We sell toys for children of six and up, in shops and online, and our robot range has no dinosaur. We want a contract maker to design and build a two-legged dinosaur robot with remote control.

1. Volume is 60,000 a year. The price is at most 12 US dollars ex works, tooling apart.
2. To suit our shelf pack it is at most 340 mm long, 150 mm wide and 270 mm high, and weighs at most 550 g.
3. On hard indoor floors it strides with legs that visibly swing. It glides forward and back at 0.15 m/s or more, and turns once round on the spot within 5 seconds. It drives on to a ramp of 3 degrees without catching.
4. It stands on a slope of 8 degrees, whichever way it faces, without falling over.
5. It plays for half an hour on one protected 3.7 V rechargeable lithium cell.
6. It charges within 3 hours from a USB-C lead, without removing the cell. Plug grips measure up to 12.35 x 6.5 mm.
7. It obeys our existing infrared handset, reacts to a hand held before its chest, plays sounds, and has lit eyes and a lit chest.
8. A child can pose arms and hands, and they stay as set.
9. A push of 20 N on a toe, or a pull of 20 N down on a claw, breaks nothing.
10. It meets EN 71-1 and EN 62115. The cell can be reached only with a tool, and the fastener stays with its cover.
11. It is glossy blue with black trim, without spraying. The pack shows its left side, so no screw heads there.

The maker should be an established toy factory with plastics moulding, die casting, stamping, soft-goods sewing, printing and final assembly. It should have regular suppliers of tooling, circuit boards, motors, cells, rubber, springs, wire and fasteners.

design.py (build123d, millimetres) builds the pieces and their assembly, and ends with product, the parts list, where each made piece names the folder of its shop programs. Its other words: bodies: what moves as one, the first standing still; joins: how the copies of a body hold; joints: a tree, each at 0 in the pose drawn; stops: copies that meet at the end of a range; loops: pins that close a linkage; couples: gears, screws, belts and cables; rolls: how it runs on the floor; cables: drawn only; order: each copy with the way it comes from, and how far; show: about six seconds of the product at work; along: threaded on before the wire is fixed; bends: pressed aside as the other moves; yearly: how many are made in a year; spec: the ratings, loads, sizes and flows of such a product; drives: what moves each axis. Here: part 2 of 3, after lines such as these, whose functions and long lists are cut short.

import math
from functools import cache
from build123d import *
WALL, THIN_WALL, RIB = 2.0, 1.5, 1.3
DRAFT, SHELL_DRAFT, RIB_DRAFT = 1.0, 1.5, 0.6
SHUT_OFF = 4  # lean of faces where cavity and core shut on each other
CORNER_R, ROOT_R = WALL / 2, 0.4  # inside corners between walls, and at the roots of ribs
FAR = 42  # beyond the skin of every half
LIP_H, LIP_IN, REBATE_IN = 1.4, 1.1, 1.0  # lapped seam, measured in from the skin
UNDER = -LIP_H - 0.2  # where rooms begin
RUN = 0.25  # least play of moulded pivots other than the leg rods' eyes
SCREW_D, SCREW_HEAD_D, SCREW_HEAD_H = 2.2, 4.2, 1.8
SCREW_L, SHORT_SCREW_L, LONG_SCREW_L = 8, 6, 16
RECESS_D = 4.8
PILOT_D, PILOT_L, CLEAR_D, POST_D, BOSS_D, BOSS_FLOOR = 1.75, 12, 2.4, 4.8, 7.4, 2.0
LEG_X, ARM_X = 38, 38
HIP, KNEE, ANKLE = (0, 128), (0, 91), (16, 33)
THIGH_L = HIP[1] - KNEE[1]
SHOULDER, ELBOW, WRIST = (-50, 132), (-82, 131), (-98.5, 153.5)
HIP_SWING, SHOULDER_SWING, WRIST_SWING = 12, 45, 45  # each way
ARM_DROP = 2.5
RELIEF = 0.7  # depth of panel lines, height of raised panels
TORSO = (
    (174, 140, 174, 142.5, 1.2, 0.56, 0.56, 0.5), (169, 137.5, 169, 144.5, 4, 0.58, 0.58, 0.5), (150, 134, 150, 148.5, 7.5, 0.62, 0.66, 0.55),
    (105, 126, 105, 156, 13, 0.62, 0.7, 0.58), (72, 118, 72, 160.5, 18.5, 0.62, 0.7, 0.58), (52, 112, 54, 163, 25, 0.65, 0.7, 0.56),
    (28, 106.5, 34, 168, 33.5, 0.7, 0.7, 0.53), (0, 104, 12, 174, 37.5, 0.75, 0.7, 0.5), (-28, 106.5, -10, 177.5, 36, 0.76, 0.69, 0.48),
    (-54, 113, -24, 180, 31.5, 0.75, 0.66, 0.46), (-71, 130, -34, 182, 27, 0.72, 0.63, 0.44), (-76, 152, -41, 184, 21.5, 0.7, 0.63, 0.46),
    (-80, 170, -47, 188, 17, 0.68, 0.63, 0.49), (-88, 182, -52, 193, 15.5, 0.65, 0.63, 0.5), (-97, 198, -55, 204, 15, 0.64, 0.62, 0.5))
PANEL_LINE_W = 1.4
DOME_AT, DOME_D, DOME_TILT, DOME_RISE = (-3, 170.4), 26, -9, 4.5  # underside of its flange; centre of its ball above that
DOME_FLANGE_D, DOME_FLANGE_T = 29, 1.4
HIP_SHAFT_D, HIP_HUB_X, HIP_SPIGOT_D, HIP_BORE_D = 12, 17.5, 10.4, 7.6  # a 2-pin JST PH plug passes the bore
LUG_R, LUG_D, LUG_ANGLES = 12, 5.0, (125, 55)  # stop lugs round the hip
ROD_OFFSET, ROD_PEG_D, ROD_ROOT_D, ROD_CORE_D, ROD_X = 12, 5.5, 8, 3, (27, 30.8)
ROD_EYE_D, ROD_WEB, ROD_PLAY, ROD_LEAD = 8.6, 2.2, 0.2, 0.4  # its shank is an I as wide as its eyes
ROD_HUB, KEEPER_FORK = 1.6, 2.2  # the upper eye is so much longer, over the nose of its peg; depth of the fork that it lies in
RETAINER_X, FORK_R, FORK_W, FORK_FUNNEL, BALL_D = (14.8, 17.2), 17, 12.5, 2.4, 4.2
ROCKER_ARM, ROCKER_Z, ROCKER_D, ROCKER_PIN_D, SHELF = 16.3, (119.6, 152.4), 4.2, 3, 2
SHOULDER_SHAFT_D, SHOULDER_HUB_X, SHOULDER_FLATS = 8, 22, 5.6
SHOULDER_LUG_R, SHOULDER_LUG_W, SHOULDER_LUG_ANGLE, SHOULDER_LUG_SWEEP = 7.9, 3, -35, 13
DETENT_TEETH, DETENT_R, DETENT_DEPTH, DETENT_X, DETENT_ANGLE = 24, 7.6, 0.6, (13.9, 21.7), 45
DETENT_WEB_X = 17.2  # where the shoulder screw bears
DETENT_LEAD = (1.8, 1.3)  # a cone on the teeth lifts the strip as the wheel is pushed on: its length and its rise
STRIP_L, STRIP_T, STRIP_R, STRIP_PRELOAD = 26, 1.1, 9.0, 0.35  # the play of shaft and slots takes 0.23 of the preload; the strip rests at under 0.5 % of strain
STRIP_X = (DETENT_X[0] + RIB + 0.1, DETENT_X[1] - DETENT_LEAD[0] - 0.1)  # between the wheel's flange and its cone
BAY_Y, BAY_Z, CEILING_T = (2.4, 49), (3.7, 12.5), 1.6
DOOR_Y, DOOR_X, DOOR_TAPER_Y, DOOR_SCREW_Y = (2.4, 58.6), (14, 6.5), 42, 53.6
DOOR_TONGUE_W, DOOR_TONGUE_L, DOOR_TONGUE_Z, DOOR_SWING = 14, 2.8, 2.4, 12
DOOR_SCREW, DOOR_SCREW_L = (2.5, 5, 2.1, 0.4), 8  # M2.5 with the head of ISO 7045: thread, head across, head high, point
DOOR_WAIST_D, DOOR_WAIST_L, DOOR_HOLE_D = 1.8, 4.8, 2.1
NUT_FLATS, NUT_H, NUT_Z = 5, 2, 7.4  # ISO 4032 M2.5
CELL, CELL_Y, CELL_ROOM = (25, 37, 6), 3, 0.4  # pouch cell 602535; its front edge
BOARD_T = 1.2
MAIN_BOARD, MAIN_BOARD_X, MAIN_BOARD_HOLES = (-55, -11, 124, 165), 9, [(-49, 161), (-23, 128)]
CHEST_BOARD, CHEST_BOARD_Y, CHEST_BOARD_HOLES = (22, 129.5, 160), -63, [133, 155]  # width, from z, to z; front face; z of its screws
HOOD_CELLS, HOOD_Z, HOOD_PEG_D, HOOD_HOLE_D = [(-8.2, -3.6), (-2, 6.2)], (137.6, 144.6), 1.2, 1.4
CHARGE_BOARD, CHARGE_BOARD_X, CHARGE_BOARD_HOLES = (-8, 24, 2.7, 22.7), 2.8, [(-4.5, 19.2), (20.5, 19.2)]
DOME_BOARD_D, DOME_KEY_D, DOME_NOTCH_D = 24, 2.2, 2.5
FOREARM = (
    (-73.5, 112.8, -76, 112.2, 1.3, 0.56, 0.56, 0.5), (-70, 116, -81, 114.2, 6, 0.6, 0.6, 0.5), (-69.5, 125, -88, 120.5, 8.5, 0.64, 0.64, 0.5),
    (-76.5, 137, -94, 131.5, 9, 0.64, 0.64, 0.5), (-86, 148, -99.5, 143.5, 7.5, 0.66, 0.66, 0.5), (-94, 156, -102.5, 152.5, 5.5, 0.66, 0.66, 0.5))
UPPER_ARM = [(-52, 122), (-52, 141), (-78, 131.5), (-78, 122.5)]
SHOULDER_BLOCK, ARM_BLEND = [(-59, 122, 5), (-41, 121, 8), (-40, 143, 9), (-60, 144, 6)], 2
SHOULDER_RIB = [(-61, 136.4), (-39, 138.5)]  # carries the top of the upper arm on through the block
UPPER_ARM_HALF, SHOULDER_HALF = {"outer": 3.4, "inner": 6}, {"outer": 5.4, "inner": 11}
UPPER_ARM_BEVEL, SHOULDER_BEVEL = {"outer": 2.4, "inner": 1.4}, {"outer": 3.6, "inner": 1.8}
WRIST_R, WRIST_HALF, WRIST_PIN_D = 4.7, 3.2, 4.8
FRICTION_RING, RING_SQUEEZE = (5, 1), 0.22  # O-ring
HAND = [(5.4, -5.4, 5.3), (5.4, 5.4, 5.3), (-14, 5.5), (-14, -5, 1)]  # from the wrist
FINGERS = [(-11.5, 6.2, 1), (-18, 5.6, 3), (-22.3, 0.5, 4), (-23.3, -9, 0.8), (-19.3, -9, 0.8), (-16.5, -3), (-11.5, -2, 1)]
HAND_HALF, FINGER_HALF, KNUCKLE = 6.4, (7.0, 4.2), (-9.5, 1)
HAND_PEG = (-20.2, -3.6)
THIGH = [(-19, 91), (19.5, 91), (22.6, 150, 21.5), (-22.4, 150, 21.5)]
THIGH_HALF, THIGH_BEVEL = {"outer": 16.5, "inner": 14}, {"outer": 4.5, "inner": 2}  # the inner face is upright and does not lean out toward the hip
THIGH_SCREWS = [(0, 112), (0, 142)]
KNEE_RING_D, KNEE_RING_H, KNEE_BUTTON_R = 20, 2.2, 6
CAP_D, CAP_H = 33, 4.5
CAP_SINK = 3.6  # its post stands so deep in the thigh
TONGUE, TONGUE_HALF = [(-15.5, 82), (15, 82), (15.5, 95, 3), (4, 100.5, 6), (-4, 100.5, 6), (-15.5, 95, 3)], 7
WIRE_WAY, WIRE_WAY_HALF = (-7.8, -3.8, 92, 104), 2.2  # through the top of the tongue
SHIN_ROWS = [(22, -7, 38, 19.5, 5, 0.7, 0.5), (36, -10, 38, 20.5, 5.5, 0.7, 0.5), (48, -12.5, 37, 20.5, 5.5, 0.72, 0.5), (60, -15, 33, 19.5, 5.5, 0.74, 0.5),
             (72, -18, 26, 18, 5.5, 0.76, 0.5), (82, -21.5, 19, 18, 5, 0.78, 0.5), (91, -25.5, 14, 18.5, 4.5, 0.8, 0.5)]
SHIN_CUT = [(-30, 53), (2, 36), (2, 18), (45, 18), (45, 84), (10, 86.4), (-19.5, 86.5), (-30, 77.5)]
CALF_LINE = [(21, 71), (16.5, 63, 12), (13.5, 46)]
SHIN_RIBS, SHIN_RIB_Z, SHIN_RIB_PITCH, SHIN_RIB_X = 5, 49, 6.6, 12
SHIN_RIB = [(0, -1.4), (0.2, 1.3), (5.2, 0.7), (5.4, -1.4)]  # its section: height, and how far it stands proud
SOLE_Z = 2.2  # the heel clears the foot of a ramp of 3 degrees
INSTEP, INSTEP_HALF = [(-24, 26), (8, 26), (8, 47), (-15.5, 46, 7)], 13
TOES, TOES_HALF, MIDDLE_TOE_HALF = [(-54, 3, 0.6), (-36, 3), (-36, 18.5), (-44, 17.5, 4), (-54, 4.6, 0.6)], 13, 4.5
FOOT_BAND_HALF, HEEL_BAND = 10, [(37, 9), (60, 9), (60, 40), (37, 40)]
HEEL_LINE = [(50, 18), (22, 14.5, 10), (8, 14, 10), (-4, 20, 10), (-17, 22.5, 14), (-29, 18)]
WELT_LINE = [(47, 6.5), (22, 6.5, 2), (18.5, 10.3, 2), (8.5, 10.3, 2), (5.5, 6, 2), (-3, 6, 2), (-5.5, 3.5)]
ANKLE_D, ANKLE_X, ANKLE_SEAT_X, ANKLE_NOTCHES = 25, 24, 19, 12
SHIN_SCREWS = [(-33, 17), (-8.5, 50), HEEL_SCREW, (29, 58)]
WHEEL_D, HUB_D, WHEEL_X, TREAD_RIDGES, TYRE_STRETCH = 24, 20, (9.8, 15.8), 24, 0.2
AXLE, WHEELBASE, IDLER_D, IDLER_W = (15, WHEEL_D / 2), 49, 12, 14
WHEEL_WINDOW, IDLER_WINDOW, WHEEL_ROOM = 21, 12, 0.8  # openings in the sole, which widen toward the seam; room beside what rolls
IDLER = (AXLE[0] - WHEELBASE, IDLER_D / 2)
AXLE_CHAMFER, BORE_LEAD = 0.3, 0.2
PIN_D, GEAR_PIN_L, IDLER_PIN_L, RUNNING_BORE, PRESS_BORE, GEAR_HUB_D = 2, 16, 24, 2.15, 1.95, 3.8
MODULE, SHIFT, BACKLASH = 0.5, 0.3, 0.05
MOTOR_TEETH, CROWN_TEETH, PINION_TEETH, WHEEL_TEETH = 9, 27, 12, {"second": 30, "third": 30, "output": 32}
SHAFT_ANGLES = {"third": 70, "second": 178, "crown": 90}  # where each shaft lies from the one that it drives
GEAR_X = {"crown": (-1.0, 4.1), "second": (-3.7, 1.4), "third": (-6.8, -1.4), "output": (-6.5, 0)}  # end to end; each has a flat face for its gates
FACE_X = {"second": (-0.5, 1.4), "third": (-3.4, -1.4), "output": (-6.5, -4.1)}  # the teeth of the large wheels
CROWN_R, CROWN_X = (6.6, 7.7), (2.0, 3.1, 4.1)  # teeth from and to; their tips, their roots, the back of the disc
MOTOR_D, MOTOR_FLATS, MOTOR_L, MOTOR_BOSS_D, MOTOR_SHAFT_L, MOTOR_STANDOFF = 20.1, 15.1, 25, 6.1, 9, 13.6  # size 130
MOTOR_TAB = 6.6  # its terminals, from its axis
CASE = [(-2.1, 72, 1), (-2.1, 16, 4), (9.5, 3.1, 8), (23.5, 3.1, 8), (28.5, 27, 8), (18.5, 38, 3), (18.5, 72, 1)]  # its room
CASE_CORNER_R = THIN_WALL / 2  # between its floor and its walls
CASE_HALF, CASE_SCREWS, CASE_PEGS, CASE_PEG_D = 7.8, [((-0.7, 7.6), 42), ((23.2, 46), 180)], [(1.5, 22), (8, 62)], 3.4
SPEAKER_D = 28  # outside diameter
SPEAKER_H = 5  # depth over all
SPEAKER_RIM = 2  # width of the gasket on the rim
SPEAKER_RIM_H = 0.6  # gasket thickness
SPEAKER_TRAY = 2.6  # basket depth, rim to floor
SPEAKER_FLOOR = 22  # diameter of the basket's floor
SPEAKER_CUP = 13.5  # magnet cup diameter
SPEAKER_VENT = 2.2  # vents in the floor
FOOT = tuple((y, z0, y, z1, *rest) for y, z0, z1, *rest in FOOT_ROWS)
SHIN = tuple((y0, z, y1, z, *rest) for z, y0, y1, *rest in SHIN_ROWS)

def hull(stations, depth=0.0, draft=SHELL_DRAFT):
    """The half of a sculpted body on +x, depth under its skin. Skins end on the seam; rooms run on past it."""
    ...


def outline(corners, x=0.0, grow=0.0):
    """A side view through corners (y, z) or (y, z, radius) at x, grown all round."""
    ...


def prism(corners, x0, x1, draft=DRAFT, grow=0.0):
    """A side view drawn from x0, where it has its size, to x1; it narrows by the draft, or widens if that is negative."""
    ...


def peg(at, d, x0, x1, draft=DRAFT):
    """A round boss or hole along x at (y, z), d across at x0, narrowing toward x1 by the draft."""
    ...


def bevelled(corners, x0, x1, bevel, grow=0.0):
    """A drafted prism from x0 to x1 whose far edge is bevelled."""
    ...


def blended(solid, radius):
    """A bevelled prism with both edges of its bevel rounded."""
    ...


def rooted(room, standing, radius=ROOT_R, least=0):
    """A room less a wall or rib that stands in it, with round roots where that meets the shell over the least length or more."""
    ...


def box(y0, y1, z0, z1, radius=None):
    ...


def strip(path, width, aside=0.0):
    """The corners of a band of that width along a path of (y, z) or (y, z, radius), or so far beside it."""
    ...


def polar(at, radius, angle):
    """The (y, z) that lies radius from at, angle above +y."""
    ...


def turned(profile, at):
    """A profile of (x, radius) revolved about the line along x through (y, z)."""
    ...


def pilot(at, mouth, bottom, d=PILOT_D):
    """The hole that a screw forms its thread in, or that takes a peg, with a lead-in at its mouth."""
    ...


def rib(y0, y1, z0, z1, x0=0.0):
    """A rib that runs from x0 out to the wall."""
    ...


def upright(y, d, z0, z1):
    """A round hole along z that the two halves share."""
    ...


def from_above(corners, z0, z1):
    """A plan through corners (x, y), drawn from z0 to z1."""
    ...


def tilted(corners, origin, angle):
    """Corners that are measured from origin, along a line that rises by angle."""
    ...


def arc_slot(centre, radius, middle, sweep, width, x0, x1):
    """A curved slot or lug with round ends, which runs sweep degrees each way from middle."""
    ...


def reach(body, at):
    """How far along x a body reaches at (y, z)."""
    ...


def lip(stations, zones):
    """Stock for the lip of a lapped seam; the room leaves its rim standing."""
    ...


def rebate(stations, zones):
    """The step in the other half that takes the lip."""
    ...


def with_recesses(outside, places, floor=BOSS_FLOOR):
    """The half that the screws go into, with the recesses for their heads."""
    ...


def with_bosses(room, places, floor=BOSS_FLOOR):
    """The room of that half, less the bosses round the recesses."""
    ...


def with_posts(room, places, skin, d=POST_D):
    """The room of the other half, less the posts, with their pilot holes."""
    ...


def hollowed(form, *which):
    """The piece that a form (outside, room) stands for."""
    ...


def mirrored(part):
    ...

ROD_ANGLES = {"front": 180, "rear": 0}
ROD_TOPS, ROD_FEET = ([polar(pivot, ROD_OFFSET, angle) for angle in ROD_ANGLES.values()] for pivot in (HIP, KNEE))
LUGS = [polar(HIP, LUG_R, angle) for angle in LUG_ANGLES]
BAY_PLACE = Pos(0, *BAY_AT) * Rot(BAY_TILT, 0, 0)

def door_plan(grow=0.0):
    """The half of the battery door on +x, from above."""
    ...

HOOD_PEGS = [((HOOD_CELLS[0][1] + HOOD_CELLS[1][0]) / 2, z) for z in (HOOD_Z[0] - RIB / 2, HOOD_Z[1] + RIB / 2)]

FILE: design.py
def make_dome():
    r, inner = DOME_D / 2, DOME_D / 2 - 1.6
    with BuildPart() as dome:
        with BuildSketch(Plane.XZ):
            with BuildLine():
                Polyline((inner, DOME_RISE), (inner + 0.08, BOARD_T + 0.1), (DOME_BOARD_D / 2 + 0.15, BOARD_T + 0.1), (DOME_BOARD_D / 2 + 0.15, 0), (DOME_FLANGE_D / 2, 0),
                         (DOME_FLANGE_D / 2, DOME_FLANGE_T), (r + 0.05, DOME_FLANGE_T + 0.7), (r, DOME_RISE))
                CenterArc((0, DOME_RISE), r, 0, 90)
                Line((0, DOME_RISE + r), (0, DOME_RISE + inner))
                CenterArc((0, DOME_RISE), inner, 0, 90)
            make_face()
        revolve(axis=Axis.Z)
        add(upright(DOME_BOARD_D / 2, DOME_KEY_D, -RIB, BOARD_T + 0.5))  # keys it and its board to the torso
        with BuildSketch(Plane.YZ):  # the key runs out into the wall
            Polygon(((DOME_BOARD_D - DOME_KEY_D) / 2 - 0.02, BOARD_T + 0.2), (inner + 0.5, BOARD_T + 0.2), (inner + 0.5, DOME_RISE + 4.2), (inner - 0.7, DOME_RISE + 4.2), align=None)
        extrude(amount=DOME_KEY_D / 2 - 0.05, both=True)
    return dome.part


@cache
def door_form():
    """Cut from the belly, in the frame of the bay. Its tongue is hooked in at the front; it swings shut and is screwed at the back."""
    floor = BAY_Z[0]

    def belly(depth, grow, z0, z1):
        with BuildPart() as both:
            add(BAY_PLACE.inverse() * hull(TORSO, depth))
            add(from_above([(0, DOOR_Y[0] - grow), *door_plan(grow), (0, DOOR_Y[1] + grow)], z0, z1), mode=Mode.INTERSECT)
            mirror(about=Plane.YZ)
        return both.part

    with BuildPart() as tongue:
        with Locations((0, DOOR_Y[0] - DOOR_TONGUE_L, DOOR_TONGUE_Z)):
            Box(DOOR_TONGUE_W, DOOR_TONGUE_L + 1, floor - DOOR_TONGUE_Z, align=(Align.CENTER, Align.MIN, Align.MIN))
    with BuildPart() as outside:
        add([belly(0, 0, -6, floor), tongue.part])
        with BuildSketch(Plane.XY.offset(floor - THIN_WALL)):
            with Locations((0, DOOR_SCREW_Y)):
                Circle(DOOR_SCREW[1] / 2 + 0.2)
        extrude(amount=-8, taper=-DRAFT, mode=Mode.SUBTRACT)  # sinks the screw's head
    with BuildPart() as room:
        add([belly(WALL, -RIB, -6, floor + 1), belly(WALL, 1, DOOR_TONGUE_Z, floor + 1)])
        with BuildSketch(Plane.XY.offset(floor + 1)):
            with Locations((0, DOOR_Y[0])):
                Rectangle(DOOR_TONGUE_W, 2 * WALL)  # root of the tongue
            with Locations(*[(x, CELL_Y + CELL[1] / 2 - 2) for x in (-6, 6)]):
                Rectangle(RIB - 0.1, CELL[1] - 4)  # the cell lies on these
            with Locations((0, DOOR_SCREW_Y)):
                Circle(DOOR_SCREW[1] / 2 + THIN_WALL)
        extrude(amount=-8, taper=-DRAFT, mode=Mode.SUBTRACT)
        add(upright(DOOR_SCREW_Y, DOOR_HOLE_D, 0, floor + 1))
    return outside.part, room.part


def make_battery_door():
    return hollowed(door_form)


def make_rocker():
    """Turns about z; its balls lie in the forks of the hip retainers."""
    (low, high), bar_z = ROCKER_Z, HIP[1] + FORK_R
    pin, shaft = ROCKER_PIN_D / 2, ROCKER_D / 2
    with BuildPart() as rocker:
        with BuildSketch(Plane.XZ):
            Polygon((-ROCKER_ARM, bar_z - 1.2), (0, bar_z - 6.5), (ROCKER_ARM, bar_z - 1.2), (ROCKER_ARM, bar_z + 1.2), (0, bar_z + 4.5), (-ROCKER_ARM, bar_z + 1.2), align=None)
        extrude(amount=shaft, both=True)
        thick = shaft - 0.1  # the bar thins toward its balls
        add(from_above([(-ROCKER_ARM, -1.3), (0, -thick), (ROCKER_ARM, -1.3), (ROCKER_ARM, 1.3), (0, thick), (-ROCKER_ARM, 1.3)], low, high), mode=Mode.INTERSECT)
        with Locations((ROCKER_ARM, 0, bar_z), (-ROCKER_ARM, 0, bar_z)):
            Sphere(BALL_D / 2, rotation=(0, 90, 0))
        with BuildSketch(Plane.XZ):
            Polygon((0, low - SHELF - 0.4), (pin - 0.3, low - SHELF - 0.4), (pin, low - SHELF - 0.1), (pin, low), (shaft, low),
                    (shaft, high), (pin, high), (pin, high + SHELF + 0.3), (pin - 0.3, high + SHELF + 0.6), (0, high + SHELF + 0.6), align=None)
        revolve(axis=Axis.Z)
        with BuildSketch(Plane.YZ):  # fins stiffen the shaft
            side = [(1.6, low + 0.5), (3.8, bar_z - 8), (3.8, bar_z + 2), (1.6, high - 0.5)]
            Polygon(*side, *[(-y, z) for y, z in side[::-1]], align=None)
        extrude(amount=1.1, both=True)
    return rocker.part


def make_hip_retainer():
    """Screwed to both stop lugs, and drawn about its middle plane. A funnel on its inner face leads the rocker's ball into the fork as the torso is closed."""
    half, jaw = (RETAINER_X[1] - RETAINER_X[0]) / 2, (BALL_D + RUN) / 2
    with BuildPart() as retainer:
        with BuildSketch(Plane.YZ):
            Circle(HIP_SPIGOT_D / 2 + 2.6)
            for angle in LUG_ANGLES:
                with Locations(polar((0, 0), LUG_R / 2, angle)):
                    SlotCenterToCenter(LUG_R, 7, rotation=angle)
            with Locations((0, (FORK_R + 4) / 2)):
                RectangleRounded(FORK_W, FORK_R + 4, 1.5)
            with Locations((0, FORK_R + 4)):
                RectangleRounded(BALL_D + RUN, 14, 1, mode=Mode.SUBTRACT)
            Circle(HIP_SPIGOT_D / 2 + 0.1, mode=Mode.SUBTRACT)
            with Locations(*[polar((0, 0), LUG_R, angle) for angle in LUG_ANGLES]):
                Circle(CLEAR_D / 2, mode=Mode.SUBTRACT)
        extrude(amount=half, both=True)
        for way in (1, -1):
            add(Solid.make_loft([outline(box(*sorted((way * (jaw + flare), way * (FORK_W / 2 - 0.2 - flare / 8))), FORK_R - 2 + flare / 8, FORK_R + 3 - flare / 8), -half - flare)
                                 for flare in (0, FORK_FUNNEL)], ruled=True))
    return retainer.part


def make_detent_wheel():
    """Keyed on the shoulder shaft; x = 0 is its inner face, and a tooth gap lies ARM_DROP beside the line of its flats."""
    length, web, pitch = DETENT_X[1] - DETENT_X[0], DETENT_WEB_X - DETENT_X[0], 360 / DETENT_TEETH
    with BuildPart() as wheel:
        add(peg((0, 0), 2 * STRIP_R - 0.6, 0, RIB, 0))  # keeps the strip in its slots
        with BuildSketch(Plane.YZ):
            Polygon(*[polar((0, 0), DETENT_R - DETENT_DEPTH * (1 - k % 2), k * pitch / 2 - ARM_DROP) for k in range(2 * DETENT_TEETH)], align=None)
        extrude(amount=length)
        lead, rise = DETENT_LEAD
        add(turned([(length - 2 * lead, DETENT_R + rise), (length + lead, DETENT_R - 2 * rise), (length + lead, DETENT_R + rise)], (0, 0)), mode=Mode.SUBTRACT)
        with BuildSketch(Plane.YZ.offset(length)):
            Circle(SHOULDER_SHAFT_D / 2 + 0.05)
            Rectangle(SHOULDER_FLATS + 0.1, 20, mode=Mode.INTERSECT)
        extrude(amount=web + THIN_WALL - length, mode=Mode.SUBTRACT)
        chamfer(wheel.faces().filter_by(Plane.YZ).sort_by(Axis.X)[-1].inner_wires()[0].edges(), 0.4)
        add([peg((0, 0), CLEAR_D, -1, length, 0), peg((0, 0), SHOULDER_SHAFT_D, -1, web)], mode=Mode.SUBTRACT)
    return wheel.part


def make_detent_strip():
    """A leaf along y whose nose points to -z, into the wheel."""
    nose = STRIP_R - DETENT_R + DETENT_DEPTH + STRIP_PRELOAD
    with BuildPart() as leaf:
        with BuildSketch(Plane.YZ):
            Rectangle(STRIP_L, STRIP_T)
            Polygon((-1.1, 0), (-1.1, DETENT_DEPTH + 0.1 - nose), (-0.1, -nose), (0.1, -nose), (1.1, DETENT_DEPTH + 0.1 - nose), (1.1, 0), align=None)
        extrude(amount=(STRIP_X[1] - STRIP_X[0]) / 2, both=True)
    return leaf.part


# ---------------------------------------------------------------- arms
WRIST_SEAT = tilted([(5.7, -5.55, 5.5), (5.7, 20), (-25, 20), (-25, -5.55)], WRIST, WRIST_SWING)  # the hand stops on it
CHEEK_X = {"outer": WRIST_HALF + RUN, "inner": WRIST_HALF + 0.03}  # the ring draws the inner cheek against the forearm
RING_GROOVE_X = CHEEK_X["outer"] - (1 - RING_SQUEEZE) * FRICTION_RING[1]


@cache
def arm_form(side):
    """Upper arm and forearm in one, with a fixed elbow."""
    beam, block, beam_bevel, block_bevel = UPPER_ARM_HALF[side], SHOULDER_HALF[side], UPPER_ARM_BEVEL[side], SHOULDER_BEVEL[side]
    hub_end, shaft_end = ARM_X - DETENT_X[1], ARM_X - DETENT_WEB_X - THIN_WALL
    with BuildPart() as outside:
        add(hull(FOREARM))
        add([prism(WRIST_SEAT, WRIST_HALF - 0.05, FAR, -DRAFT), prism(tilted(box(-25, 25, -1, 20), WRIST, 33), -1, FAR, -DRAFT)], mode=Mode.SUBTRACT)
        add(peg(WRIST, 2 * WRIST_R, 0, WRIST_HALF))
        add(prism(tilted([(0, 0), (4.2, -2), (4.2, 3.4, 1), (0, 5.5)], WRIST, 0), 0, WRIST_HALF - 0.1))  # the hand's upper stop
        add([blended(bevelled(UPPER_ARM, 0, beam, beam_bevel), ARM_BLEND), blended(bevelled(SHOULDER_BLOCK, 0, block, block_bevel), ARM_BLEND)])
        if side == "outer":
            add(peg(WRIST, sum(FRICTION_RING) + FRICTION_RING[1] + 0.3, RING_GROOVE_X, FAR, 0), mode=Mode.SUBTRACT)
            add(peg(SHOULDER, POST_D + 1, THIN_WALL - SHOULDER_HALF["inner"], 0.5, 0))
        else:
            r = SHOULDER_SHAFT_D / 2
            add(turned([(block - 1, 0), (block - 1, r + 1.5), (block + 0.3, r + 1.5), (block + 0.3, r), (shaft_end - 0.4, r - 0.08), (shaft_end, r - 0.5), (shaft_end, 0)], SHOULDER))
            add([prism(box(*sorted((SHOULDER[0] + way * SHOULDER_FLATS / 2, SHOULDER[0] + way * 6)), SHOULDER[1] - 5, SHOULDER[1] + 5), hub_end, FAR, -RIB_DRAFT) for way in (1, -1)], mode=Mode.SUBTRACT)
            add(arc_slot(SHOULDER, SHOULDER_LUG_R, SHOULDER_LUG_ANGLE, SHOULDER_LUG_SWEEP, SHOULDER_LUG_W, block - 2, block + 2.6))  # stop lug
    with BuildPart() as room:
        add(hull(FOREARM, THIN_WALL))
        add(peg(WRIST, 15, -3, FAR, -DRAFT), mode=Mode.SUBTRACT)
        add([bevelled(UPPER_ARM, UNDER, beam - WALL, beam_bevel - 1.1, -WALL), bevelled(SHOULDER_BLOCK, UNDER, block - THIN_WALL, block_bevel - 0.8, -WALL)])
        add(prism(strip(SHOULDER_RIB, RIB), 0, FAR, -RIB_DRAFT), mode=Mode.SUBTRACT)
        add(peg(WRIST, WRIST_PIN_D + 2 * RUN, -1, WRIST_HALF + 1, RIB_DRAFT))
        if side == "outer":
            tip = THIN_WALL - SHOULDER_HALF["inner"]
            add(peg(SHOULDER, POST_D + 3, tip - 1, 1, 0))
            add(peg(SHOULDER, POST_D, tip, FAR, -RIB_DRAFT), mode=Mode.SUBTRACT)
            add(pilot(SHOULDER, tip, tip + PILOT_L))
        else:
            add(peg(SHOULDER, CLEAR_D, shaft_end + 1, block - 3, -RIB_DRAFT))
    if side == "outer":
        return outside.part, with_posts(room.part, [ELBOW], hull(FOREARM, -RELIEF))
    return with_recesses(outside.part, [ELBOW]), with_bosses(room.part, [ELBOW])


def make_arm_left_outer():
    return hollowed(arm_form, "outer")


def make_arm_left_inner():
    return mirrored(hollowed(arm_form, "inner"))


def make_arm_right_outer():
    return mirrored(hollowed(arm_form, "outer"))


def make_arm_right_inner():
    return hollowed(arm_form, "inner")


@cache
def claw_form(side):
    """About the wrist. Its cheeks lie on both sides of the forearm's eye."""
    (wide, narrow), cheek, pin_end = FINGER_HALF, CHEEK_X[side], -CHEEK_X["inner"]
    with BuildPart() as fingers:
        add(bevelled(FINGERS, 0, wide, 0.4))
        with BuildSketch(Plane.XZ):
            Polygon((wide + 0.6, 1), (narrow - 0.6, -11), (20, -11), (20, 1), align=None)
        extrude(amount=40, mode=Mode.SUBTRACT)
        add(prism(FINGERS, 0, 2.2, grow=0.5))  # the middle finger stands proud
    with BuildPart() as outside:
        add([bevelled(HAND, 0, HAND_HALF, 0.5), fingers.part])
        add([turned([(HAND_HALF - 1, 0), (HAND_HALF - 1, r), (HAND_HALF + high - 0.3, r - 0.05), (HAND_HALF + high, r - 0.35), (HAND_HALF + high, 0)], at)
             for at, r, high in (((0, 0), 4.6, 0.6), (KNUCKLE, 2.8, 1.2))])
        if side == "outer":
            add([peg((0, 0), WRIST_PIN_D + 1, pin_end, 0.5, 0), peg(HAND_PEG, 1.8, -2, 0.5, 0)])
        else:
            add(peg((0, 0), RECESS_D, cheek + THIN_WALL, FAR, -RIB_DRAFT), mode=Mode.SUBTRACT)
    with BuildPart() as room:
        add(prism([(9, -9), (9, 9), (-9, 9), (-3.5, 3.5), (-5.2, 1.2), (-5.2, -0.5), (-11, -9)], pin_end - 1, cheek, RIB_DRAFT, grow=0.08))
        add(prism([(-7.5, 3.8, 0.5), (-17.2, 4, 2), (-20.4, 0, 1), (-18, -1.6, 0.5), (-15, -0.4), (-8.5, -1.8, 0.5)], -1, HAND_HALF - THIN_WALL - 0.2))
        if side == "outer":
            add(peg((0, 0), WRIST_PIN_D, pin_end, FAR, -RIB_DRAFT), mode=Mode.SUBTRACT)
            add(pilot((0, 0), pin_end, HAND_HALF - 1.2))
        else:
            add([peg((0, 0), CLEAR_D, 0, cheek + THIN_WALL + 0.5, 0), peg(HAND_PEG, 1.9, -1, 2.4, 0)])
    return outside.part, room.part


def make_claw_left_outer():
    return hollowed(claw_form, "outer")


def make_claw_left_inner():
    return mirrored(hollowed(claw_form, "inner"))


def make_claw_right_outer():
    return mirrored(hollowed(claw_form, "outer"))


def make_claw_right_inner():
    return hollowed(claw_form, "inner")


# ---------------------------------------------------------------- legs
THIGH_LONG = [(y, z - 16 * (z == KNEE[1]), *r) for y, z, *r in THIGH]  # runs on past its open end
THIGH_LAP = box(-30, 30, KNEE[1] + 3, 160)
THIGH_MOUTH = box(-30, 30, KNEE[1] - 3, KNEE[1] + 2)  # the room widens toward the seam here, where cavity and core shut on each other


KEEPER_X = ROD_X[1] + ROD_HUB + RUN - LEG_X
KEEPER_TIP_X = KEEPER_X - KEEPER_FORK


def keeper(way):
    """A forked rib of the outer thigh half. It holds a rod's upper eye ready for the torso's peg, and then keeps it on."""
    near, far = (ROD_OFFSET + side * (ROD_EYE_D / 2 + 0.3) for side in (-1, 1))
    plan = [(FAR, near - 2.2), (KEEPER_TIP_X, near - 1.5), (KEEPER_TIP_X, near - 0.5), (KEEPER_X, near), (KEEPER_X, far), (KEEPER_TIP_X, far + 0.5), (KEEPER_TIP_X, far + 1.5),
            (0.2, far + 1.7), (0.2, far + 9), (FAR, far + 9)]
    return rib(-30, 30, HIP[1] - RIB / 2, HIP[1] + RIB / 2, KEEPER_TIP_X - 1) & from_above([(x, HIP[0] + way * y) for x, y in plan], HIP[1] - 3, HIP[1] + 3)


def round_keepers(grow):
    """Where the keepers cross the seam."""
    wide = ROD_OFFSET + ROD_EYE_D / 2 + 2.3
    return prism(box(HIP[0] - wide, HIP[0] + wide, HIP[1] - 2, HIP[1] + 2), KEEPER_TIP_X - 1 - grow, 0.5, 0, grow=grow)


@cache
def thigh_form(side):
    half, bevel, ring = THIGH_HALF[side], THIGH_BEVEL[side], KNEE_RING_D / 2
    top, lug_end = half + KNEE_RING_H, LEG_X - RETAINER_X[1]
    with BuildPart() as outside:
        add(bevelled(THIGH_LONG, 0, half, bevel))
        fillet([e for e in outside.edges().filter_by(Plane.YZ) if e.center().X > 1 and e.center().Z > KNEE[1]], 2.5)
        add(prism(box(-40, 40, 60, KNEE[1]), -1, FAR, -RIB_DRAFT), mode=Mode.SUBTRACT)
        add(turned([(0, 0), (0, ring + 0.15), (top - 1.3, ring - 0.1), (top, ring - 1.6), (top, 0)], KNEE))
        add(peg(KNEE, ring - 0.6, top - 1.6, FAR, -20), mode=Mode.SUBTRACT)
        if side == "outer":
            add(peg(HIP, POST_D + 0.3, half - CAP_SINK, FAR, -DRAFT), mode=Mode.SUBTRACT)
            add([prism(THIGH_LONG, -LIP_H, 0, 0, grow=-LIP_IN) & prism(THIGH_LAP, -5, 5, 0), round_keepers(0)])
            add(Solid.make_sphere(KNEE_BUTTON_R, Plane.YZ.shift_origin((0, *KNEE)).offset(top - 0.4 - KNEE_BUTTON_R), angle1=45))
        else:
            r, spigot, end = HIP_SHAFT_D / 2, HIP_SPIGOT_D / 2, LEG_X - RETAINER_X[0]
            add(turned([(half - 1, 0), (half - 1, r + 1.1), (half + 0.35, r + 1.1), (half + 0.35, r + 0.05), (lug_end - 0.4, r - 0.03), (lug_end, r - 0.4), (lug_end, spigot),
                        (end - 0.4, spigot), (end, spigot - 0.4), (end, 0)], HIP))
            add([peg(at, LUG_D + 0.1, half - 1, lug_end, RIB_DRAFT) for at in LUGS])
            add([pilot(at, lug_end, half - 0.5) for at in LUGS], mode=Mode.SUBTRACT)
    with BuildPart() as room:
        add(blended(bevelled(THIGH_LONG, UNDER, half - WALL, bevel - 1, -WALL), CORNER_R))
        add(prism(THIGH_LONG, half - WALL - bevel + 0.5, UNDER, -SHUT_OFF, grow=-WALL) & prism(THIGH_MOUTH, UNDER, FAR))
        add(rib(KNEE[0] - RIB / 2, KNEE[0] + RIB / 2, KNEE[1] - 3.5, KNEE[1] + 7, TONGUE_HALF + 0.2), mode=Mode.SUBTRACT)  # centres the tongue
        if side == "outer":
            add(peg(HIP, POST_D + 3.6, half - CAP_SINK - BOSS_FLOOR, FAR, -DRAFT), mode=Mode.SUBTRACT)
            add([peg(HIP, CLEAR_D, 5, half, 0), round_keepers(0.3)])
            for way in (1, -1):
                add(rooted(room.part, keeper(way)), mode=Mode.REPLACE)
        else:
            add([peg(HIP, HIP_BORE_D + 0.2, half - 3, LEG_X - RETAINER_X[0] + 1, RIB_DRAFT),
                 *(arc_slot(HIP, ROD_OFFSET, angle, HIP_SWING + 2, ROD_ROOT_D + 0.8, half - 3, half + 1) for angle in ROD_ANGLES.values())])
    if side == "outer":
        return outside.part, with_posts(with_posts(room.part, THIGH_SCREWS, outside.part), [KNEE], outside.part, BOSS_D)
    step = prism(THIGH_LONG, -1, LIP_H + 0.1, 0, grow=-REBATE_IN) - prism(THIGH_LONG, -2, 2, 0, grow=-WALL - 0.4)
    return with_recesses(outside.part, [KNEE, *THIGH_SCREWS]), with_bosses(room.part, [KNEE, *THIGH_SCREWS]) + (step & prism(THIGH_LAP, -5, 5, 0, grow=0.3))


def make_thigh_left_outer():
    return hollowed(thigh_form, "outer")


def make_thigh_left_inner():
    return mirrored(hollowed(thigh_form, "inner"))


def make_thigh_right_outer():
    return mirrored(hollowed(thigh_form, "outer"))


def make_thigh_right_inner():
    return hollowed(thigh_form, "inner")


def make_hip_cap():
    """Stands on x = 0, on the thigh."""
    r, post = CAP_D / 2, POST_D / 2
    with BuildPart() as cap:
        with BuildSketch(Plane.XY):
            with BuildLine():
                Polyline((CAP_H - 1.4, r - 6.5), (CAP_H - 1.4, r - 5.6), (CAP_H - 0.3, r - 5), (CAP_H - 0.3, r - 4), (1.3, r - 0.05), (0, r), (0, r - 1.6), (1.4, r - 4),
                         (1.5, r - 7.5), (CAP_H - 1.7, post + 0.1), (-CAP_SINK + 0.3, post - 0.03), (-CAP_SINK, post - 0.3), (-CAP_SINK, PILOT_D / 2), (CAP_H - 1.4, PILOT_D / 2), (CAP_H - 1.4, 0), (CAP_H, 0))
                TangentArc((CAP_H, 0), (CAP_H - 1.4, r - 6.5), tangent=(0, 1))
            make_face()
        revolve(axis=Axis.X)
    return cap.part


def make_leg_rod():
    """Hangs from its upper eye, whose hub points outward; as long as the thigh."""
    half = (ROD_X[1] - ROD_X[0]) / 2
    with BuildPart() as rod:
        with BuildSketch(Plane.YZ):
            with Locations((0, -THIGH_L / 2)):
                SlotCenterToCenter(THIGH_L, ROD_EYE_D, rotation=90)
        extrude(amount=half, both=True)
        with BuildSketch(Plane.YZ.offset(half), Plane.YZ.offset(-ROD_WEB / 2)):
            with Locations((0, -THIGH_L / 2)):
                SlotOverall(THIGH_L - ROD_PEG_D - 2 * ROD_WEB, ROD_EYE_D - 2 * ROD_WEB, rotation=90)
        extrude(amount=ROD_WEB / 2 - half, mode=Mode.SUBTRACT)
        add(peg((0, 0), ROD_EYE_D - 0.2, half, half + ROD_HUB))
        add([peg((0, z), ROD_PEG_D + ROD_PLAY, -half, half + ROD_HUB, 0) for z in (0, -THIGH_L)], mode=Mode.SUBTRACT)
        chamfer([e for e in rod.edges().filter_by(GeomType.CIRCLE) if abs(2 * e.radius - ROD_PEG_D - ROD_PLAY) < 0.01 and e.center().X < half + ROD_HUB / 2], ROD_LEAD)
    return rod.part


SHIN_LAP, FOOT_LAP = [box(-30, -5, 55, 83), box(15, 45, 38, 78)], [box(-41, -27, 23, 40), box(42, 60, 8, 26)]


def shin_front(z):
    (z0, y0, *_), (z1, y1, *_) = next(pair for pair in zip(SHIN_ROWS, SHIN_ROWS[1:]) if pair[1][0] >= z)
    return y0 + (y1 - y0) * (z - z0) / (z1 - z0)

@cache
def shin_skin():
    louvres = [[(shin_front(z + up) - proud, z + up) for up, proud in SHIN_RIB] for z in (SHIN_RIB_Z + k * SHIN_RIB_PITCH for k in range(SHIN_RIBS))]
    r = ANKLE_D / 2
    with BuildPart() as foot:
        add(hull(FOOT))
        add([prism(strip(line, PANEL_LINE_W), 12, FAR, -DRAFT) - hull(FOOT, RELIEF) for line in (HEEL_LINE, WELT_LINE)], mode=Mode.SUBTRACT)
        for half, high in ((FOOT_BAND_HALF, RELIEF), (MIDDLE_TOE_HALF - 0.5, 2 * RELIEF)):
            add(hull(FOOT, -high) & prism(box(-60, -18, 15 + high, 50), -1, half))
        add(hull(FOOT, -2 * RELIEF) & prism(HEEL_BAND, -1, FOOT_BAND_HALF))
        add([bevelled(TOES, 0, TOES_HALF, 0.4), prism(TOES, 0, MIDDLE_TOE_HALF, grow=RELIEF), bevelled(INSTEP, 0, INSTEP_HALF, 2), prism(INSTEP, 0, MIDDLE_TOE_HALF + 1, grow=RELIEF)])
        add(prism(box(-70, 70, -10, SOLE_Z), -1, FAR, -RIB_DRAFT), mode=Mode.SUBTRACT)
    with BuildPart() as ankle:
        add(turned([(ANKLE_SEAT_X - 1, 0), (ANKLE_SEAT_X - 1, r + 0.3), (ANKLE_X - 1.4, r), (ANKLE_X, r - 1.8), (ANKLE_X, r - 3.2), (ANKLE_X - 2, r - 3.5), (ANKLE_X - 2, r - 4.7),
                    (ANKLE_X - 1, r - 5.3), (ANKLE_X - 0.5, r - 8), (ANKLE_X - 0.5, 0)], ANKLE))
        add([prism(tilted(box(r - 0.8, r + 2, -0.6, 0.6), ANKLE, (k + 0.5) * 360 / ANKLE_NOTCHES), ANKLE_SEAT_X + 1.2, ANKLE_X + 1, -2) for k in range(ANKLE_NOTCHES)], mode=Mode.SUBTRACT)
    with BuildPart() as skin:
        add(hull(SHIN))
        add(prism(SHIN_CUT, -1, FAR, RIB_DRAFT), mode=Mode.INTERSECT)
        add(prism(strip(CALF_LINE, PANEL_LINE_W), 12, FAR, -DRAFT) - hull(SHIN, RELIEF), mode=Mode.SUBTRACT)
        add([prism(louvre, 0, SHIN_RIB_X, SHELL_DRAFT) for louvre in louvres])
        add(foot.part)
        add([peg(ANKLE, ANKLE_D + 3, ANKLE_SEAT_X, FAR, -20), peg(KNEE, KNEE_RING_D + 1, THIGH_HALF["inner"] - WALL - 0.6, FAR, -DRAFT)], mode=Mode.SUBTRACT)
        add([ankle.part, prism(TONGUE, 0, TONGUE_HALF)])
    return skin.part


def sole_windows():
    """The openings for wheels and idler. The core reaches through them as wedges, which shut on the cavity."""
    return [prism(box(y - long / 2, y + long / 2, SOLE_Z, SOLE_Z + WALL + 0.6), half + WHEEL_ROOM, -1, -SHUT_OFF)
            for y, long, half in ((AXLE[0], WHEEL_WINDOW, WHEEL_X[1]), (IDLER[0], IDLER_WINDOW, IDLER_W / 2))]


@cache
def shin_room():
    """The sole is moulded with the halves, so that drive and idler go in sideways, one after the other."""
    floor, seat, post = SOLE_Z + WALL, CASE_HALF + THIN_WALL + 0.1, POST_D / 2 - 0.2
    with BuildPart() as room:
        add(hull(SHIN, WALL))
        add(prism(SHIN_CUT, -3, FAR, RIB_DRAFT, grow=-WALL), mode=Mode.INTERSECT)
        add([hull(FOOT, WALL), bevelled(INSTEP, UNDER, INSTEP_HALF - WALL, 1.2, -WALL), prism([(-50.2, 5.6), (-33, 5.6), (-33, 16.5), (-43, 15.3)], UNDER, TOES_HALF - WALL)])
        add([prism(box(-70, 70, -10, floor), -3, FAR, -RIB_DRAFT), peg(ANKLE, ANKLE_D + 3 + 1.5 * WALL, ANKLE_SEAT_X - WALL, FAR, -20),
             peg(KNEE, KNEE_RING_D + 1 + 2 * WALL, THIGH_HALF["inner"] - 2 * WALL - 0.6, FAR, -DRAFT)], mode=Mode.SUBTRACT)
        add([peg(ANKLE, ANKLE_D - 2 * WALL - 0.6, 10, ANKLE_X - WALL - 1.5), prism(TONGUE, UNDER, TONGUE_HALF - THIN_WALL, grow=-THIN_WALL)])
        add([peg(KNEE, BOSS_D + 0.35 + RUN, 0, TONGUE_HALF + 1, RIB_DRAFT), prism(box(*WIRE_WAY), -1, WIRE_WAY_HALF)])
        add(sole_windows())
        add(peg(IDLER, IDLER_D + 2 * WHEEL_ROOM, -1, IDLER_W / 2 + WHEEL_ROOM))
        pedestal = tilted([(-post, -post - 1), (post, -post - 1), (post, post, post - 0.1), (-post, post, post - 0.1)], IDLER, 0)
        add([*(peg(at, CASE_PEG_D + 3, seat, FAR, -RIB_DRAFT) for at in CASE_PEGS), prism(pedestal, IDLER_W / 2 + 0.2, FAR, -RIB_DRAFT)], mode=Mode.SUBTRACT)
        add([*(pilot(at, seat, reach(shin_skin(), at) - WALL - 1, CASE_PEG_D + 0.2) for at in CASE_PEGS), peg(IDLER, PIN_D + 0.03, IDLER_PIN_L / 2 + 0.1, 5, -RIB_DRAFT),
             peg(IDLER, PIN_D - 0.4, 5, reach(shin_skin(), IDLER) - 2 * WALL, RIB_DRAFT)])
    return room.part


@cache
def shin_form(side):
    if side == "outer":
        return shin_skin().fuse(*lip(SHIN, SHIN_LAP), *lip(FOOT, FOOT_LAP)), with_posts(shin_room(), SHIN_SCREWS, shin_skin())
    r, end = ROD_PEG_D / 2, THIGH_HALF["inner"] - WALL - 0.3
    rod_pegs = [turned([(TONGUE_HALF - 0.1, 0), (TONGUE_HALF - 0.1, r + ROD_LEAD + 0.1), (TONGUE_HALF + ROD_LEAD, r), (end - 0.6, r - 0.03), (end, r - 0.6), (end, 0)], at) for at in ROD_FEET]
    with BuildPart() as room:
        add(with_bosses(shin_room(), SHIN_SCREWS))
        add([peg(at, ROD_PEG_D + 0.4, 1, TONGUE_HALF, -DRAFT) for at in ROD_FEET], mode=Mode.SUBTRACT)  # back the rods' pegs
        add([peg(at, ROD_CORE_D, 0, TONGUE_HALF - THIN_WALL) for at in ROD_FEET])
    return with_recesses(shin_skin().fuse(*rod_pegs), SHIN_SCREWS), room.part.fuse(*rebate(SHIN, SHIN_LAP), *rebate(FOOT, FOOT_LAP))


def make_shin_left_outer():
    return hollowed(shin_form, "outer")


def make_shin_left_inner():
    return mirrored(hollowed(shin_form, "inner"))


def make_shin_right_outer():
    return mirrored(hollowed(shin_form, "outer"))


def make_shin_right_inner():
    return hollowed(shin_form, "inner")


# ---------------------------------------------------------------- foot drive: 9:27, 12:30, 12:30, 12:32 = 50:1
def gear_train():
    """For each shaft, from the axle back to the crown: its place, its angle as drawn, and its turns for one of the axle."""
    shafts, driven = {"output": (AXLE, 0.0, 1.0)}, "output"
    for name, angle in SHAFT_ANGLES.items():
        (at, phase, turns), ratio = shafts[driven], WHEEL_TEETH[driven] / PINION_TEETH
        shafts[name] = (polar(at, MODULE * (WHEEL_TEETH[driven] + PINION_TEETH) / 2, angle),
                        (angle + 180 - 180 / PINION_TEETH + (angle - phase) * ratio) % (360 / PINION_TEETH), -turns * ratio)
        driven = name
    return shafts


SHAFTS = gear_train()
MOTOR_AT = (SHAFTS["crown"][0][0], SHAFTS["crown"][0][1] + MOTOR_STANDOFF)
PRESSURE = math.radians(20)


def half_tooth(teeth, shift, radius):
    """Half the angle that an involute tooth takes at that radius, in radians."""
    angle = math.acos(min(MODULE * teeth / 2 * math.cos(PRESSURE) / radius, 1))
    return (math.pi / 2 + 2 * shift * math.tan(PRESSURE) - BACKLASH / MODULE) / teeth + math.tan(PRESSURE) - PRESSURE - math.tan(angle) + angle


def spur(teeth, shift, x0, x1):
    """Involute teeth about x; the first points along +y."""
    pitch = MODULE * teeth / 2
    root, tip = pitch + MODULE * (shift - 1.25), pitch + MODULE * (shift + 1)
    foot = max(root, pitch * math.cos(PRESSURE))
    edges = []
    for k in range(teeth):
        def point(radius, way, tooth=k):
            return Vector(x0, *polar((0, 0), radius, math.degrees(2 * math.pi * tooth / teeth + way * half_tooth(teeth, shift, radius))))

        for way in (-1, 1):
            edges.append(Edge.make_three_point_arc(*(point(r, way) for r in (foot, 0.6 * foot + 0.4 * tip, tip))))
            if foot > root:
                edges.append(Edge.make_line(point(root, way), point(foot, way)))
        edges += [Edge.make_line(point(tip, -1), point(tip, 1)), Edge.make_line(point(root, 1), point(root, -1, k + 1))]
    return Solid.extrude(Face(Wire(edges)), (x1 - x0, 0, 0))


def bore(d, x0, x1):
    """A bore about x with a lead-in at both ends."""
    r = d / 2
    return turned([(x0, 0), (x0, r + BORE_LEAD), (x0 + BORE_LEAD, r), (x1 - BORE_LEAD, r), (x1, r + BORE_LEAD), (x1, 0)], (0, 0))


PINION_L = 5


def make_motor_pinion():
    with BuildPart() as pinion:
        add(spur(MOTOR_TEETH, SHIFT, 0, PINION_L))
        add(bore(PRESS_BORE, 0, PINION_L), mode=Mode.SUBTRACT)
    return pinion.part


def make_crown_gear():
    """Face teeth for the motor's pinion, round a spur pinion. A gap lies on top when it stands at its angle."""
    tips, roots, back = CROWN_X

    def section(radius):
        rolling = radius * MOTOR_TEETH / CROWN_TEETH
        slope = math.tan(math.acos(MODULE * MOTOR_TEETH / 2 * math.cos(PRESSURE) / rolling))
        half = [math.pi * radius / CROWN_TEETH - rolling * half_tooth(MOTOR_TEETH, SHIFT, rolling) + (x - rolling) * slope - 1.6 * BACKLASH for x in (tips, roots + 0.05)]
        return Wire.make_polygon([(tips, radius, -half[0]), (tips, radius, half[0]), (roots + 0.05, radius, half[1]), (roots + 0.05, radius, -half[1])])

    tooth = Solid.make_loft([section(r) for r in CROWN_R], ruled=True)
    with BuildPart() as crown:
        add([spur(PINION_TEETH, SHIFT, GEAR_X["crown"][0], roots + 0.1), peg((0, 0), 2 * CROWN_R[1] + 0.2, roots, back, 0)])
        add([Rot(90 - SHAFTS["crown"][1] + (k + 0.5) * 360 / CROWN_TEETH, 0, 0) * tooth for k in range(CROWN_TEETH)])
        add(bore(RUNNING_BORE, *GEAR_X["crown"]), mode=Mode.SUBTRACT)
    return crown.part


def spur_gear(name):
    (start, end), (front, back) = GEAR_X[name], FACE_X[name]
    with BuildPart() as gear:
        add(spur(WHEEL_TEETH[name], -SHIFT, front, back))
        add(peg((0, 0), GEAR_HUB_D, back - 0.1, end, 0) if name == "output" else spur(PINION_TEETH, SHIFT, start, front + 0.1))
        add(bore(PRESS_BORE if name == "output" else RUNNING_BORE, start, end), mode=Mode.SUBTRACT)
    return gear.part


def make_second_gear():
    return spur_gear("second")


def make_third_gear():
    return spur_gear("third")


def make_output_gear():
    return spur_gear("output")


@cache
def case_form(side):
    """The base lies on +x and has the posts; the cover lies on -x."""
    outer = CASE_HALF + THIN_WALL
    bosses = [(at, (GEAR_X[name][1] if side == "base" else -GEAR_X[name][0]) + 0.15) for name, (at, _, _) in SHAFTS.items()]
    crossing_bosses = [(at, end) for at, end in bosses if end < 0]
    with BuildPart() as outside:
        add(prism(CASE, 0, outer, grow=THIN_WALL))
        fillet(outside.faces().sort_by(Axis.X)[-1].edges(), CASE_CORNER_R + THIN_WALL)
        add([turned([(outer - 0.5, 0), (outer - 0.5, CASE_PEG_D / 2), (outer + 2.6, CASE_PEG_D / 2 - 0.04), (outer + 3, CASE_PEG_D / 2 - 0.4), (outer + 3, 0)], at) for at in CASE_PEGS])
        for at, end in crossing_bosses:
            add(peg(at, POST_D + 1, end, 0.5, 0))
        for at, toward in CASE_SCREWS:
            add(prism(tilted([(-2.8, -2.8, 2.7), (4, -2.8), (4, 2.8), (-2.8, 2.8, 2.7)], at, toward), 0, BOSS_FLOOR))
            if side == "base":
                add([peg(at, POST_D, 1, SCREW_L), prism(tilted(box(1.8, 4, -RIB / 2, RIB / 2), at, toward), 1, SCREW_L - 1, RIB_DRAFT)])
    with BuildPart() as room:
        add(prism(CASE, -1, CASE_HALF))
        fillet(room.faces().sort_by(Axis.X)[-1].edges(), CASE_CORNER_R)
        add(rooted(room.part, rib(CASE[0][0] - 1, CASE[-1][0] + 1, MOTOR_AT[1] - THIN_WALL, MOTOR_AT[1] - 0.1)), mode=Mode.REPLACE)  # the motor stands on it
        add([peg(at, POST_D + 3, end - 1, 1, 0) for at, end in crossing_bosses])
        add([peg(at, POST_D - 0.4, end, outer, -RIB_DRAFT) for at, end in bosses], mode=Mode.SUBTRACT)
        add([peg(at, RUNNING_BORE, outer + 0.5, -2, -RIB_DRAFT) if name == "output" else peg(at, PIN_D + 0.03, GEAR_PIN_L / 2 + 0.1, -2, -RIB_DRAFT) for name, (at, _, _) in SHAFTS.items()])
        add(upright(MOTOR_AT[0], MOTOR_BOSS_D + 0.1, MOTOR_AT[1] - 3, MOTOR_AT[1] + MOTOR_L + 4))
        add([prism(box(MOTOR_AT[0] + way * MOTOR_TAB - 1, MOTOR_AT[0] + way * MOTOR_TAB + 1, CASE[0][1] - 1, CASE[0][1] + 4), -1, 1.5) for way in (1, -1)])
        add([pilot(at, 0, SCREW_L + 0.5) if side == "base" else peg(at, CLEAR_D, -1, FAR, 0) for at, _ in CASE_SCREWS])
    return outside.part, room.part


def make_gearbox_base():
    return hollowed(case_form, "base")


def make_gearbox_cover():
    return mirrored(hollowed(case_form, "cover"))


def make_axle():
    """Along z. It is knurled under the output gear and the wheels."""
    with BuildPart() as axle:
        Cylinder(PIN_D / 2, 2 * WHEEL_X[1])
        chamfer(axle.edges().filter_by(GeomType.CIRCLE), AXLE_CHAMFER)
    return axle.part


def make_wheel():
    wide, r = WHEEL_X[1] - WHEEL_X[0], HUB_D / 2
    with BuildPart() as wheel:
        add(turned([(0, 0), (0, 2.3), (wide - THIN_WALL, 2.4), (wide - THIN_WALL, r - THIN_WALL), (0, r - THIN_WALL + 0.1), (0, r + 0.85), (1, r + 0.8), (1, r + 0.04),
                    (wide - 0.4, r - 0.04), (wide, r - 0.4), (wide, 0)], (0, 0)))
        add(bore(PRESS_BORE, 0, wide), mode=Mode.SUBTRACT)
    return wheel.part


def make_tyre():
    wide = WHEEL_X[1] - WHEEL_X[0] - 1
    with BuildPart() as tyre:
        with BuildSketch(Plane.YZ):
            Circle(WHEEL_D / 2)
            with PolarLocations(WHEEL_D / 2 + 0.2, TREAD_RIDGES, 180 / TREAD_RIDGES):
                Circle(0.6, mode=Mode.SUBTRACT)
            Circle(HUB_D / 2 - TYRE_STRETCH, mode=Mode.SUBTRACT)
        extrude(amount=wide)
    return tyre.part


def make_idler():
    half, r = IDLER_W / 2, IDLER_D / 2
    side = [(half, 0), (half, 2.2), (0.8, 2.35), (0.8, r - THIN_WALL - 0.1), (half, r - THIN_WALL), (half, r - 0.4), (half - 0.3, r - 0.08)]
    with BuildPart() as idler:
        add(turned([*side, (0, r), *((-x, radius) for x, radius in side[::-1])], (0, 0)))
        add(bore(RUNNING_BORE, -half, half), mode=Mode.SUBTRACT)
    return idler.part


# ---------------------------------------------------------------- circuit boards, bare
MAIN_BOARD_MID = (sum(MAIN_BOARD[:2]) / 2, sum(MAIN_BOARD[2:]) / 2)
CHEST_BOARD_MID = sum(CHEST_BOARD[1:]) / 2
CHARGE_BOARD_MID = (sum(CHARGE_BOARD[:2]) / 2, sum(CHARGE_BOARD[2:]) / 2)
HOOD_HOLES = [(x, z - CHEST_BOARD_MID) for x, z in HOOD_PEGS]
# width, height, corner radius and screw holes, about each board's middle
BOARDS = {
    "main": (MAIN_BOARD[1] - MAIN_BOARD[0], MAIN_BOARD[3] - MAIN_BOARD[2], 2, [(MAIN_BOARD_MID[0] - y, z - MAIN_BOARD_MID[1]) for y, z in MAIN_BOARD_HOLES]),
    "chest": (CHEST_BOARD[0], CHEST_BOARD[2] - CHEST_BOARD[1], 3, [(0, z - CHEST_BOARD_MID) for z in CHEST_BOARD_HOLES]),
    "charge": (CHARGE_BOARD[1] - CHARGE_BOARD[0], CHARGE_BOARD[3] - CHARGE_BOARD[2], 2, [(CHARGE_BOARD_MID[0] - y, z - CHARGE_BOARD_MID[1]) for y, z in CHARGE_BOARD_HOLES])}


def screwed_board(name, peg_holes=()):
    wide, high, corner, holes = BOARDS[name]
    with BuildPart() as board:
        with BuildSketch():
            RectangleRounded(wide, high, corner)
            with Locations(*holes):
                Circle(CLEAR_D / 2, mode=Mode.SUBTRACT)
            for at in peg_holes:
                with Locations(at):
                    Circle(HOOD_HOLE_D / 2, mode=Mode.SUBTRACT)
        extrude(amount=BOARD_T)
    return board.part


def make_main_board():
    return screwed_board("main")


def make_chest_board():
    return screwed_board("chest", HOOD_HOLES)


def make_charge_board():
    return screwed_board("charge")


def make_dome_board():
    with BuildPart() as board:
        with BuildSketch():
            Circle(DOME_BOARD_D / 2)
            with Locations((0, DOME_BOARD_D / 2)):
                Circle(DOME_NOTCH_D / 2, mode=Mode.SUBTRACT)
        extrude(amount=BOARD_T)
    return board.part


# ---------------------------------------------------------------- bought parts
STANDING, HANGING = (Align.CENTER, Align.CENTER, Align.MIN), (Align.CENTER, Align.CENTER, Align.MAX)


def make_screw(length, d=SCREW_D, head_d=SCREW_HEAD_D, head_h=SCREW_HEAD_H, point=1.7):
    """A pan head screw with a cross recess."""
    with BuildPart() as screw:
        with BuildSketch(Plane.XZ):
            Polygon((0, -length), (max(d / 2 - 0.53 * point, 0.2), -length), (d / 2, point - length), (d / 2, 0), (head_d / 2, 0), (head_d / 2, 0.5 * head_h), (0.3 * head_d, head_h), (0, head_h), align=None)
        revolve(axis=Axis.Z)
        with Locations((0, 0, head_h)):
            Box(0.5 * head_d, 0.5, 1, align=HANGING, mode=Mode.SUBTRACT)
            Box(0.5, 0.5 * head_d, 1, align=HANGING, mode=Mode.SUBTRACT)
    return screw.part


def make_door_screw():
    with BuildPart() as screw:
        add(make_screw(DOOR_SCREW_L, *DOOR_SCREW))
        with BuildSketch():
            Circle(DOOR_SCREW[0])
            Circle(DOOR_WAIST_D / 2, mode=Mode.SUBTRACT)
        extrude(amount=-DOOR_WAIST_L, mode=Mode.SUBTRACT)
    return screw.part


def make_nut():
    with BuildPart() as nut:
        with BuildSketch():
            RegularPolygon(NUT_FLATS / 2, 6, major_radius=False)
            Circle(1.25, mode=Mode.SUBTRACT)
        extrude(amount=NUT_H)
    return nut.part


def make_pin(length):
    with BuildPart() as pin:
        Cylinder(PIN_D / 2, length, align=STANDING)
        chamfer(pin.edges().filter_by(GeomType.CIRCLE), 0.2)
    return pin.part


def make_friction_ring():
    with BuildPart() as ring:
        Torus(sum(FRICTION_RING) / 2, FRICTION_RING[1] / 2)
    return ring.part


def make_led():
    with BuildPart() as led:
        Cylinder(1.9, 1, align=STANDING)
        Cylinder(1.5, 3.66, align=STANDING)
        with Locations((0, 0, 3.66)):
            Sphere(1.5)
        with Locations((1.25, 0, 0), (-1.25, 0, 0)):
            Box(0.5, 0.5, 4, align=HANGING)
    return led.part


def make_motor():
    with BuildPart() as motor:
        for top, length, less in ((0, MOTOR_L - 5, 0), (5 - MOTOR_L, 5, 1)):  # can, end cap
            with BuildSketch(Plane.XY.offset(top)):
                Circle((MOTOR_D - less) / 2)
                Rectangle(MOTOR_D + 1, MOTOR_FLATS - less, mode=Mode.INTERSECT)
            extrude(amount=-length)
        fillet(motor.faces().sort_by(Axis.Z)[-1].edges(), 0.9)
        Cylinder(MOTOR_BOSS_D / 2, 1.6, align=STANDING)
        Cylinder(PIN_D / 2 + 0.02, 5.2, mode=Mode.SUBTRACT)
        with Locations((0, 0, -MOTOR_L)):
            Cylinder(MOTOR_BOSS_D / 2, 1.5, align=HANGING)
        with Locations((-MOTOR_TAB, 0, -MOTOR_L), (MOTOR_TAB, 0, -MOTOR_L)):
            Box(0.4, 2, 3, align=HANGING)
    return motor.part


def make_motor_shaft():
    with BuildPart() as shaft:
        with Locations((0, 0, -2.5)):
            Cylinder(PIN_D / 2, MOTOR_SHAFT_L + 2.5, align=STANDING)
        chamfer(shaft.edges().group_by(Axis.Z)[-1], 0.2)
    return shaft.part


def make_speaker_basket():
    a, b, g = SPEAKER_D / 2 - SPEAKER_RIM - 0.8, SPEAKER_FLOOR / 2, -SPEAKER_RIM_H
    with BuildPart() as basket:
        with BuildSketch(Plane.XZ):  # 0.5 mm sheet, pressed to a tray with a flat rim
            with BuildLine():
                Polyline((0, -SPEAKER_TRAY), (b, -SPEAKER_TRAY), (a, g), (SPEAKER_D / 2, g), (SPEAKER_D / 2, g - 0.5), (a + 0.5, g - 0.5), (b + 0.4, -SPEAKER_TRAY - 0.5), (0, -SPEAKER_TRAY - 0.5), close=True)
            make_face()
        revolve(axis=Axis.Z)
        with PolarLocations((SPEAKER_CUP + SPEAKER_FLOOR) / 4, 6):
            Cylinder(SPEAKER_VENT / 2, 100, mode=Mode.SUBTRACT)
        with Locations((0, 0, -SPEAKER_H)):
            Cylinder(SPEAKER_CUP / 2, SPEAKER_H - SPEAKER_TRAY, align=(Align.CENTER, Align.CENTER, Align.MIN))  # the magnet in its cup
        fillet(basket.edges().group_by(Axis.Z)[0], 0.5)
    return basket.part


def make_speaker_cone():
    a, g, c = SPEAKER_D / 2 - SPEAKER_RIM, -SPEAKER_RIM_H, SPEAKER_CUP * 0.36
    roll, low = 0.07 * SPEAKER_D, -SPEAKER_TRAY + 0.6
    with BuildPart() as cone:
        with BuildSketch(Plane.XZ):  # rim, roll, cone and dome: one curve drawn twice, 0.25 mm apart
            with BuildLine():
                for up in (0, 0.25):
                    Line((a - 0.02, g + up), (a - 0.8, g + up))
                    ThreePointArc((a - 0.8, g + up), (a - 0.8 - roll / 2, g + up + 0.1 * roll), (a - 0.8 - roll, g + up))
                    Line((a - 0.8 - roll, g + up), (c, low + up))
                    ThreePointArc((c, low + up), (c / 2, low + up + 0.19 * c), (0, low + up + 0.25 * c))
                Line((a - 0.02, g), (a - 0.02, g + 0.25))
                Line((0, low + 0.25 * c), (0, low + 0.25 * c + 0.25))
            make_face()
        revolve(axis=Axis.Z)
    return cone.part


def make_speaker_gasket():
    with BuildPart() as gasket:
        Cylinder(SPEAKER_D / 2, SPEAKER_RIM_H, align=(Align.CENTER, Align.CENTER, Align.MAX))
        Cylinder(SPEAKER_D / 2 - SPEAKER_RIM, SPEAKER_RIM_H, align=(Align.CENTER, Align.CENTER, Align.MAX), mode=Mode.SUBTRACT)
    return gasket.part


def make_speaker_terminals():
    wide = (SPEAKER_FLOOR - SPEAKER_CUP) / 2 - 0.6
    with BuildPart() as terminals:
        with Locations((0, -(SPEAKER_FLOOR + SPEAKER_CUP) / 4, -SPEAKER_TRAY - 0.5)):
            Box(SPEAKER_CUP * 0.38, wide, 0.6, align=(Align.CENTER, Align.CENTER, Align.MAX))
        with Locations((-SPEAKER_CUP * 0.1, -(SPEAKER_FLOOR + SPEAKER_CUP) / 4, -SPEAKER_TRAY - 1.1), (SPEAKER_CUP * 0.1, -(SPEAKER_FLOOR + SPEAKER_CUP) / 4, -SPEAKER_TRAY - 1.1)):
            Cylinder(min(wide, SPEAKER_CUP * 0.2) * 0.4, 0.2, align=(Align.CENTER, Align.CENTER, Align.MAX))  # solder
    return terminals.part
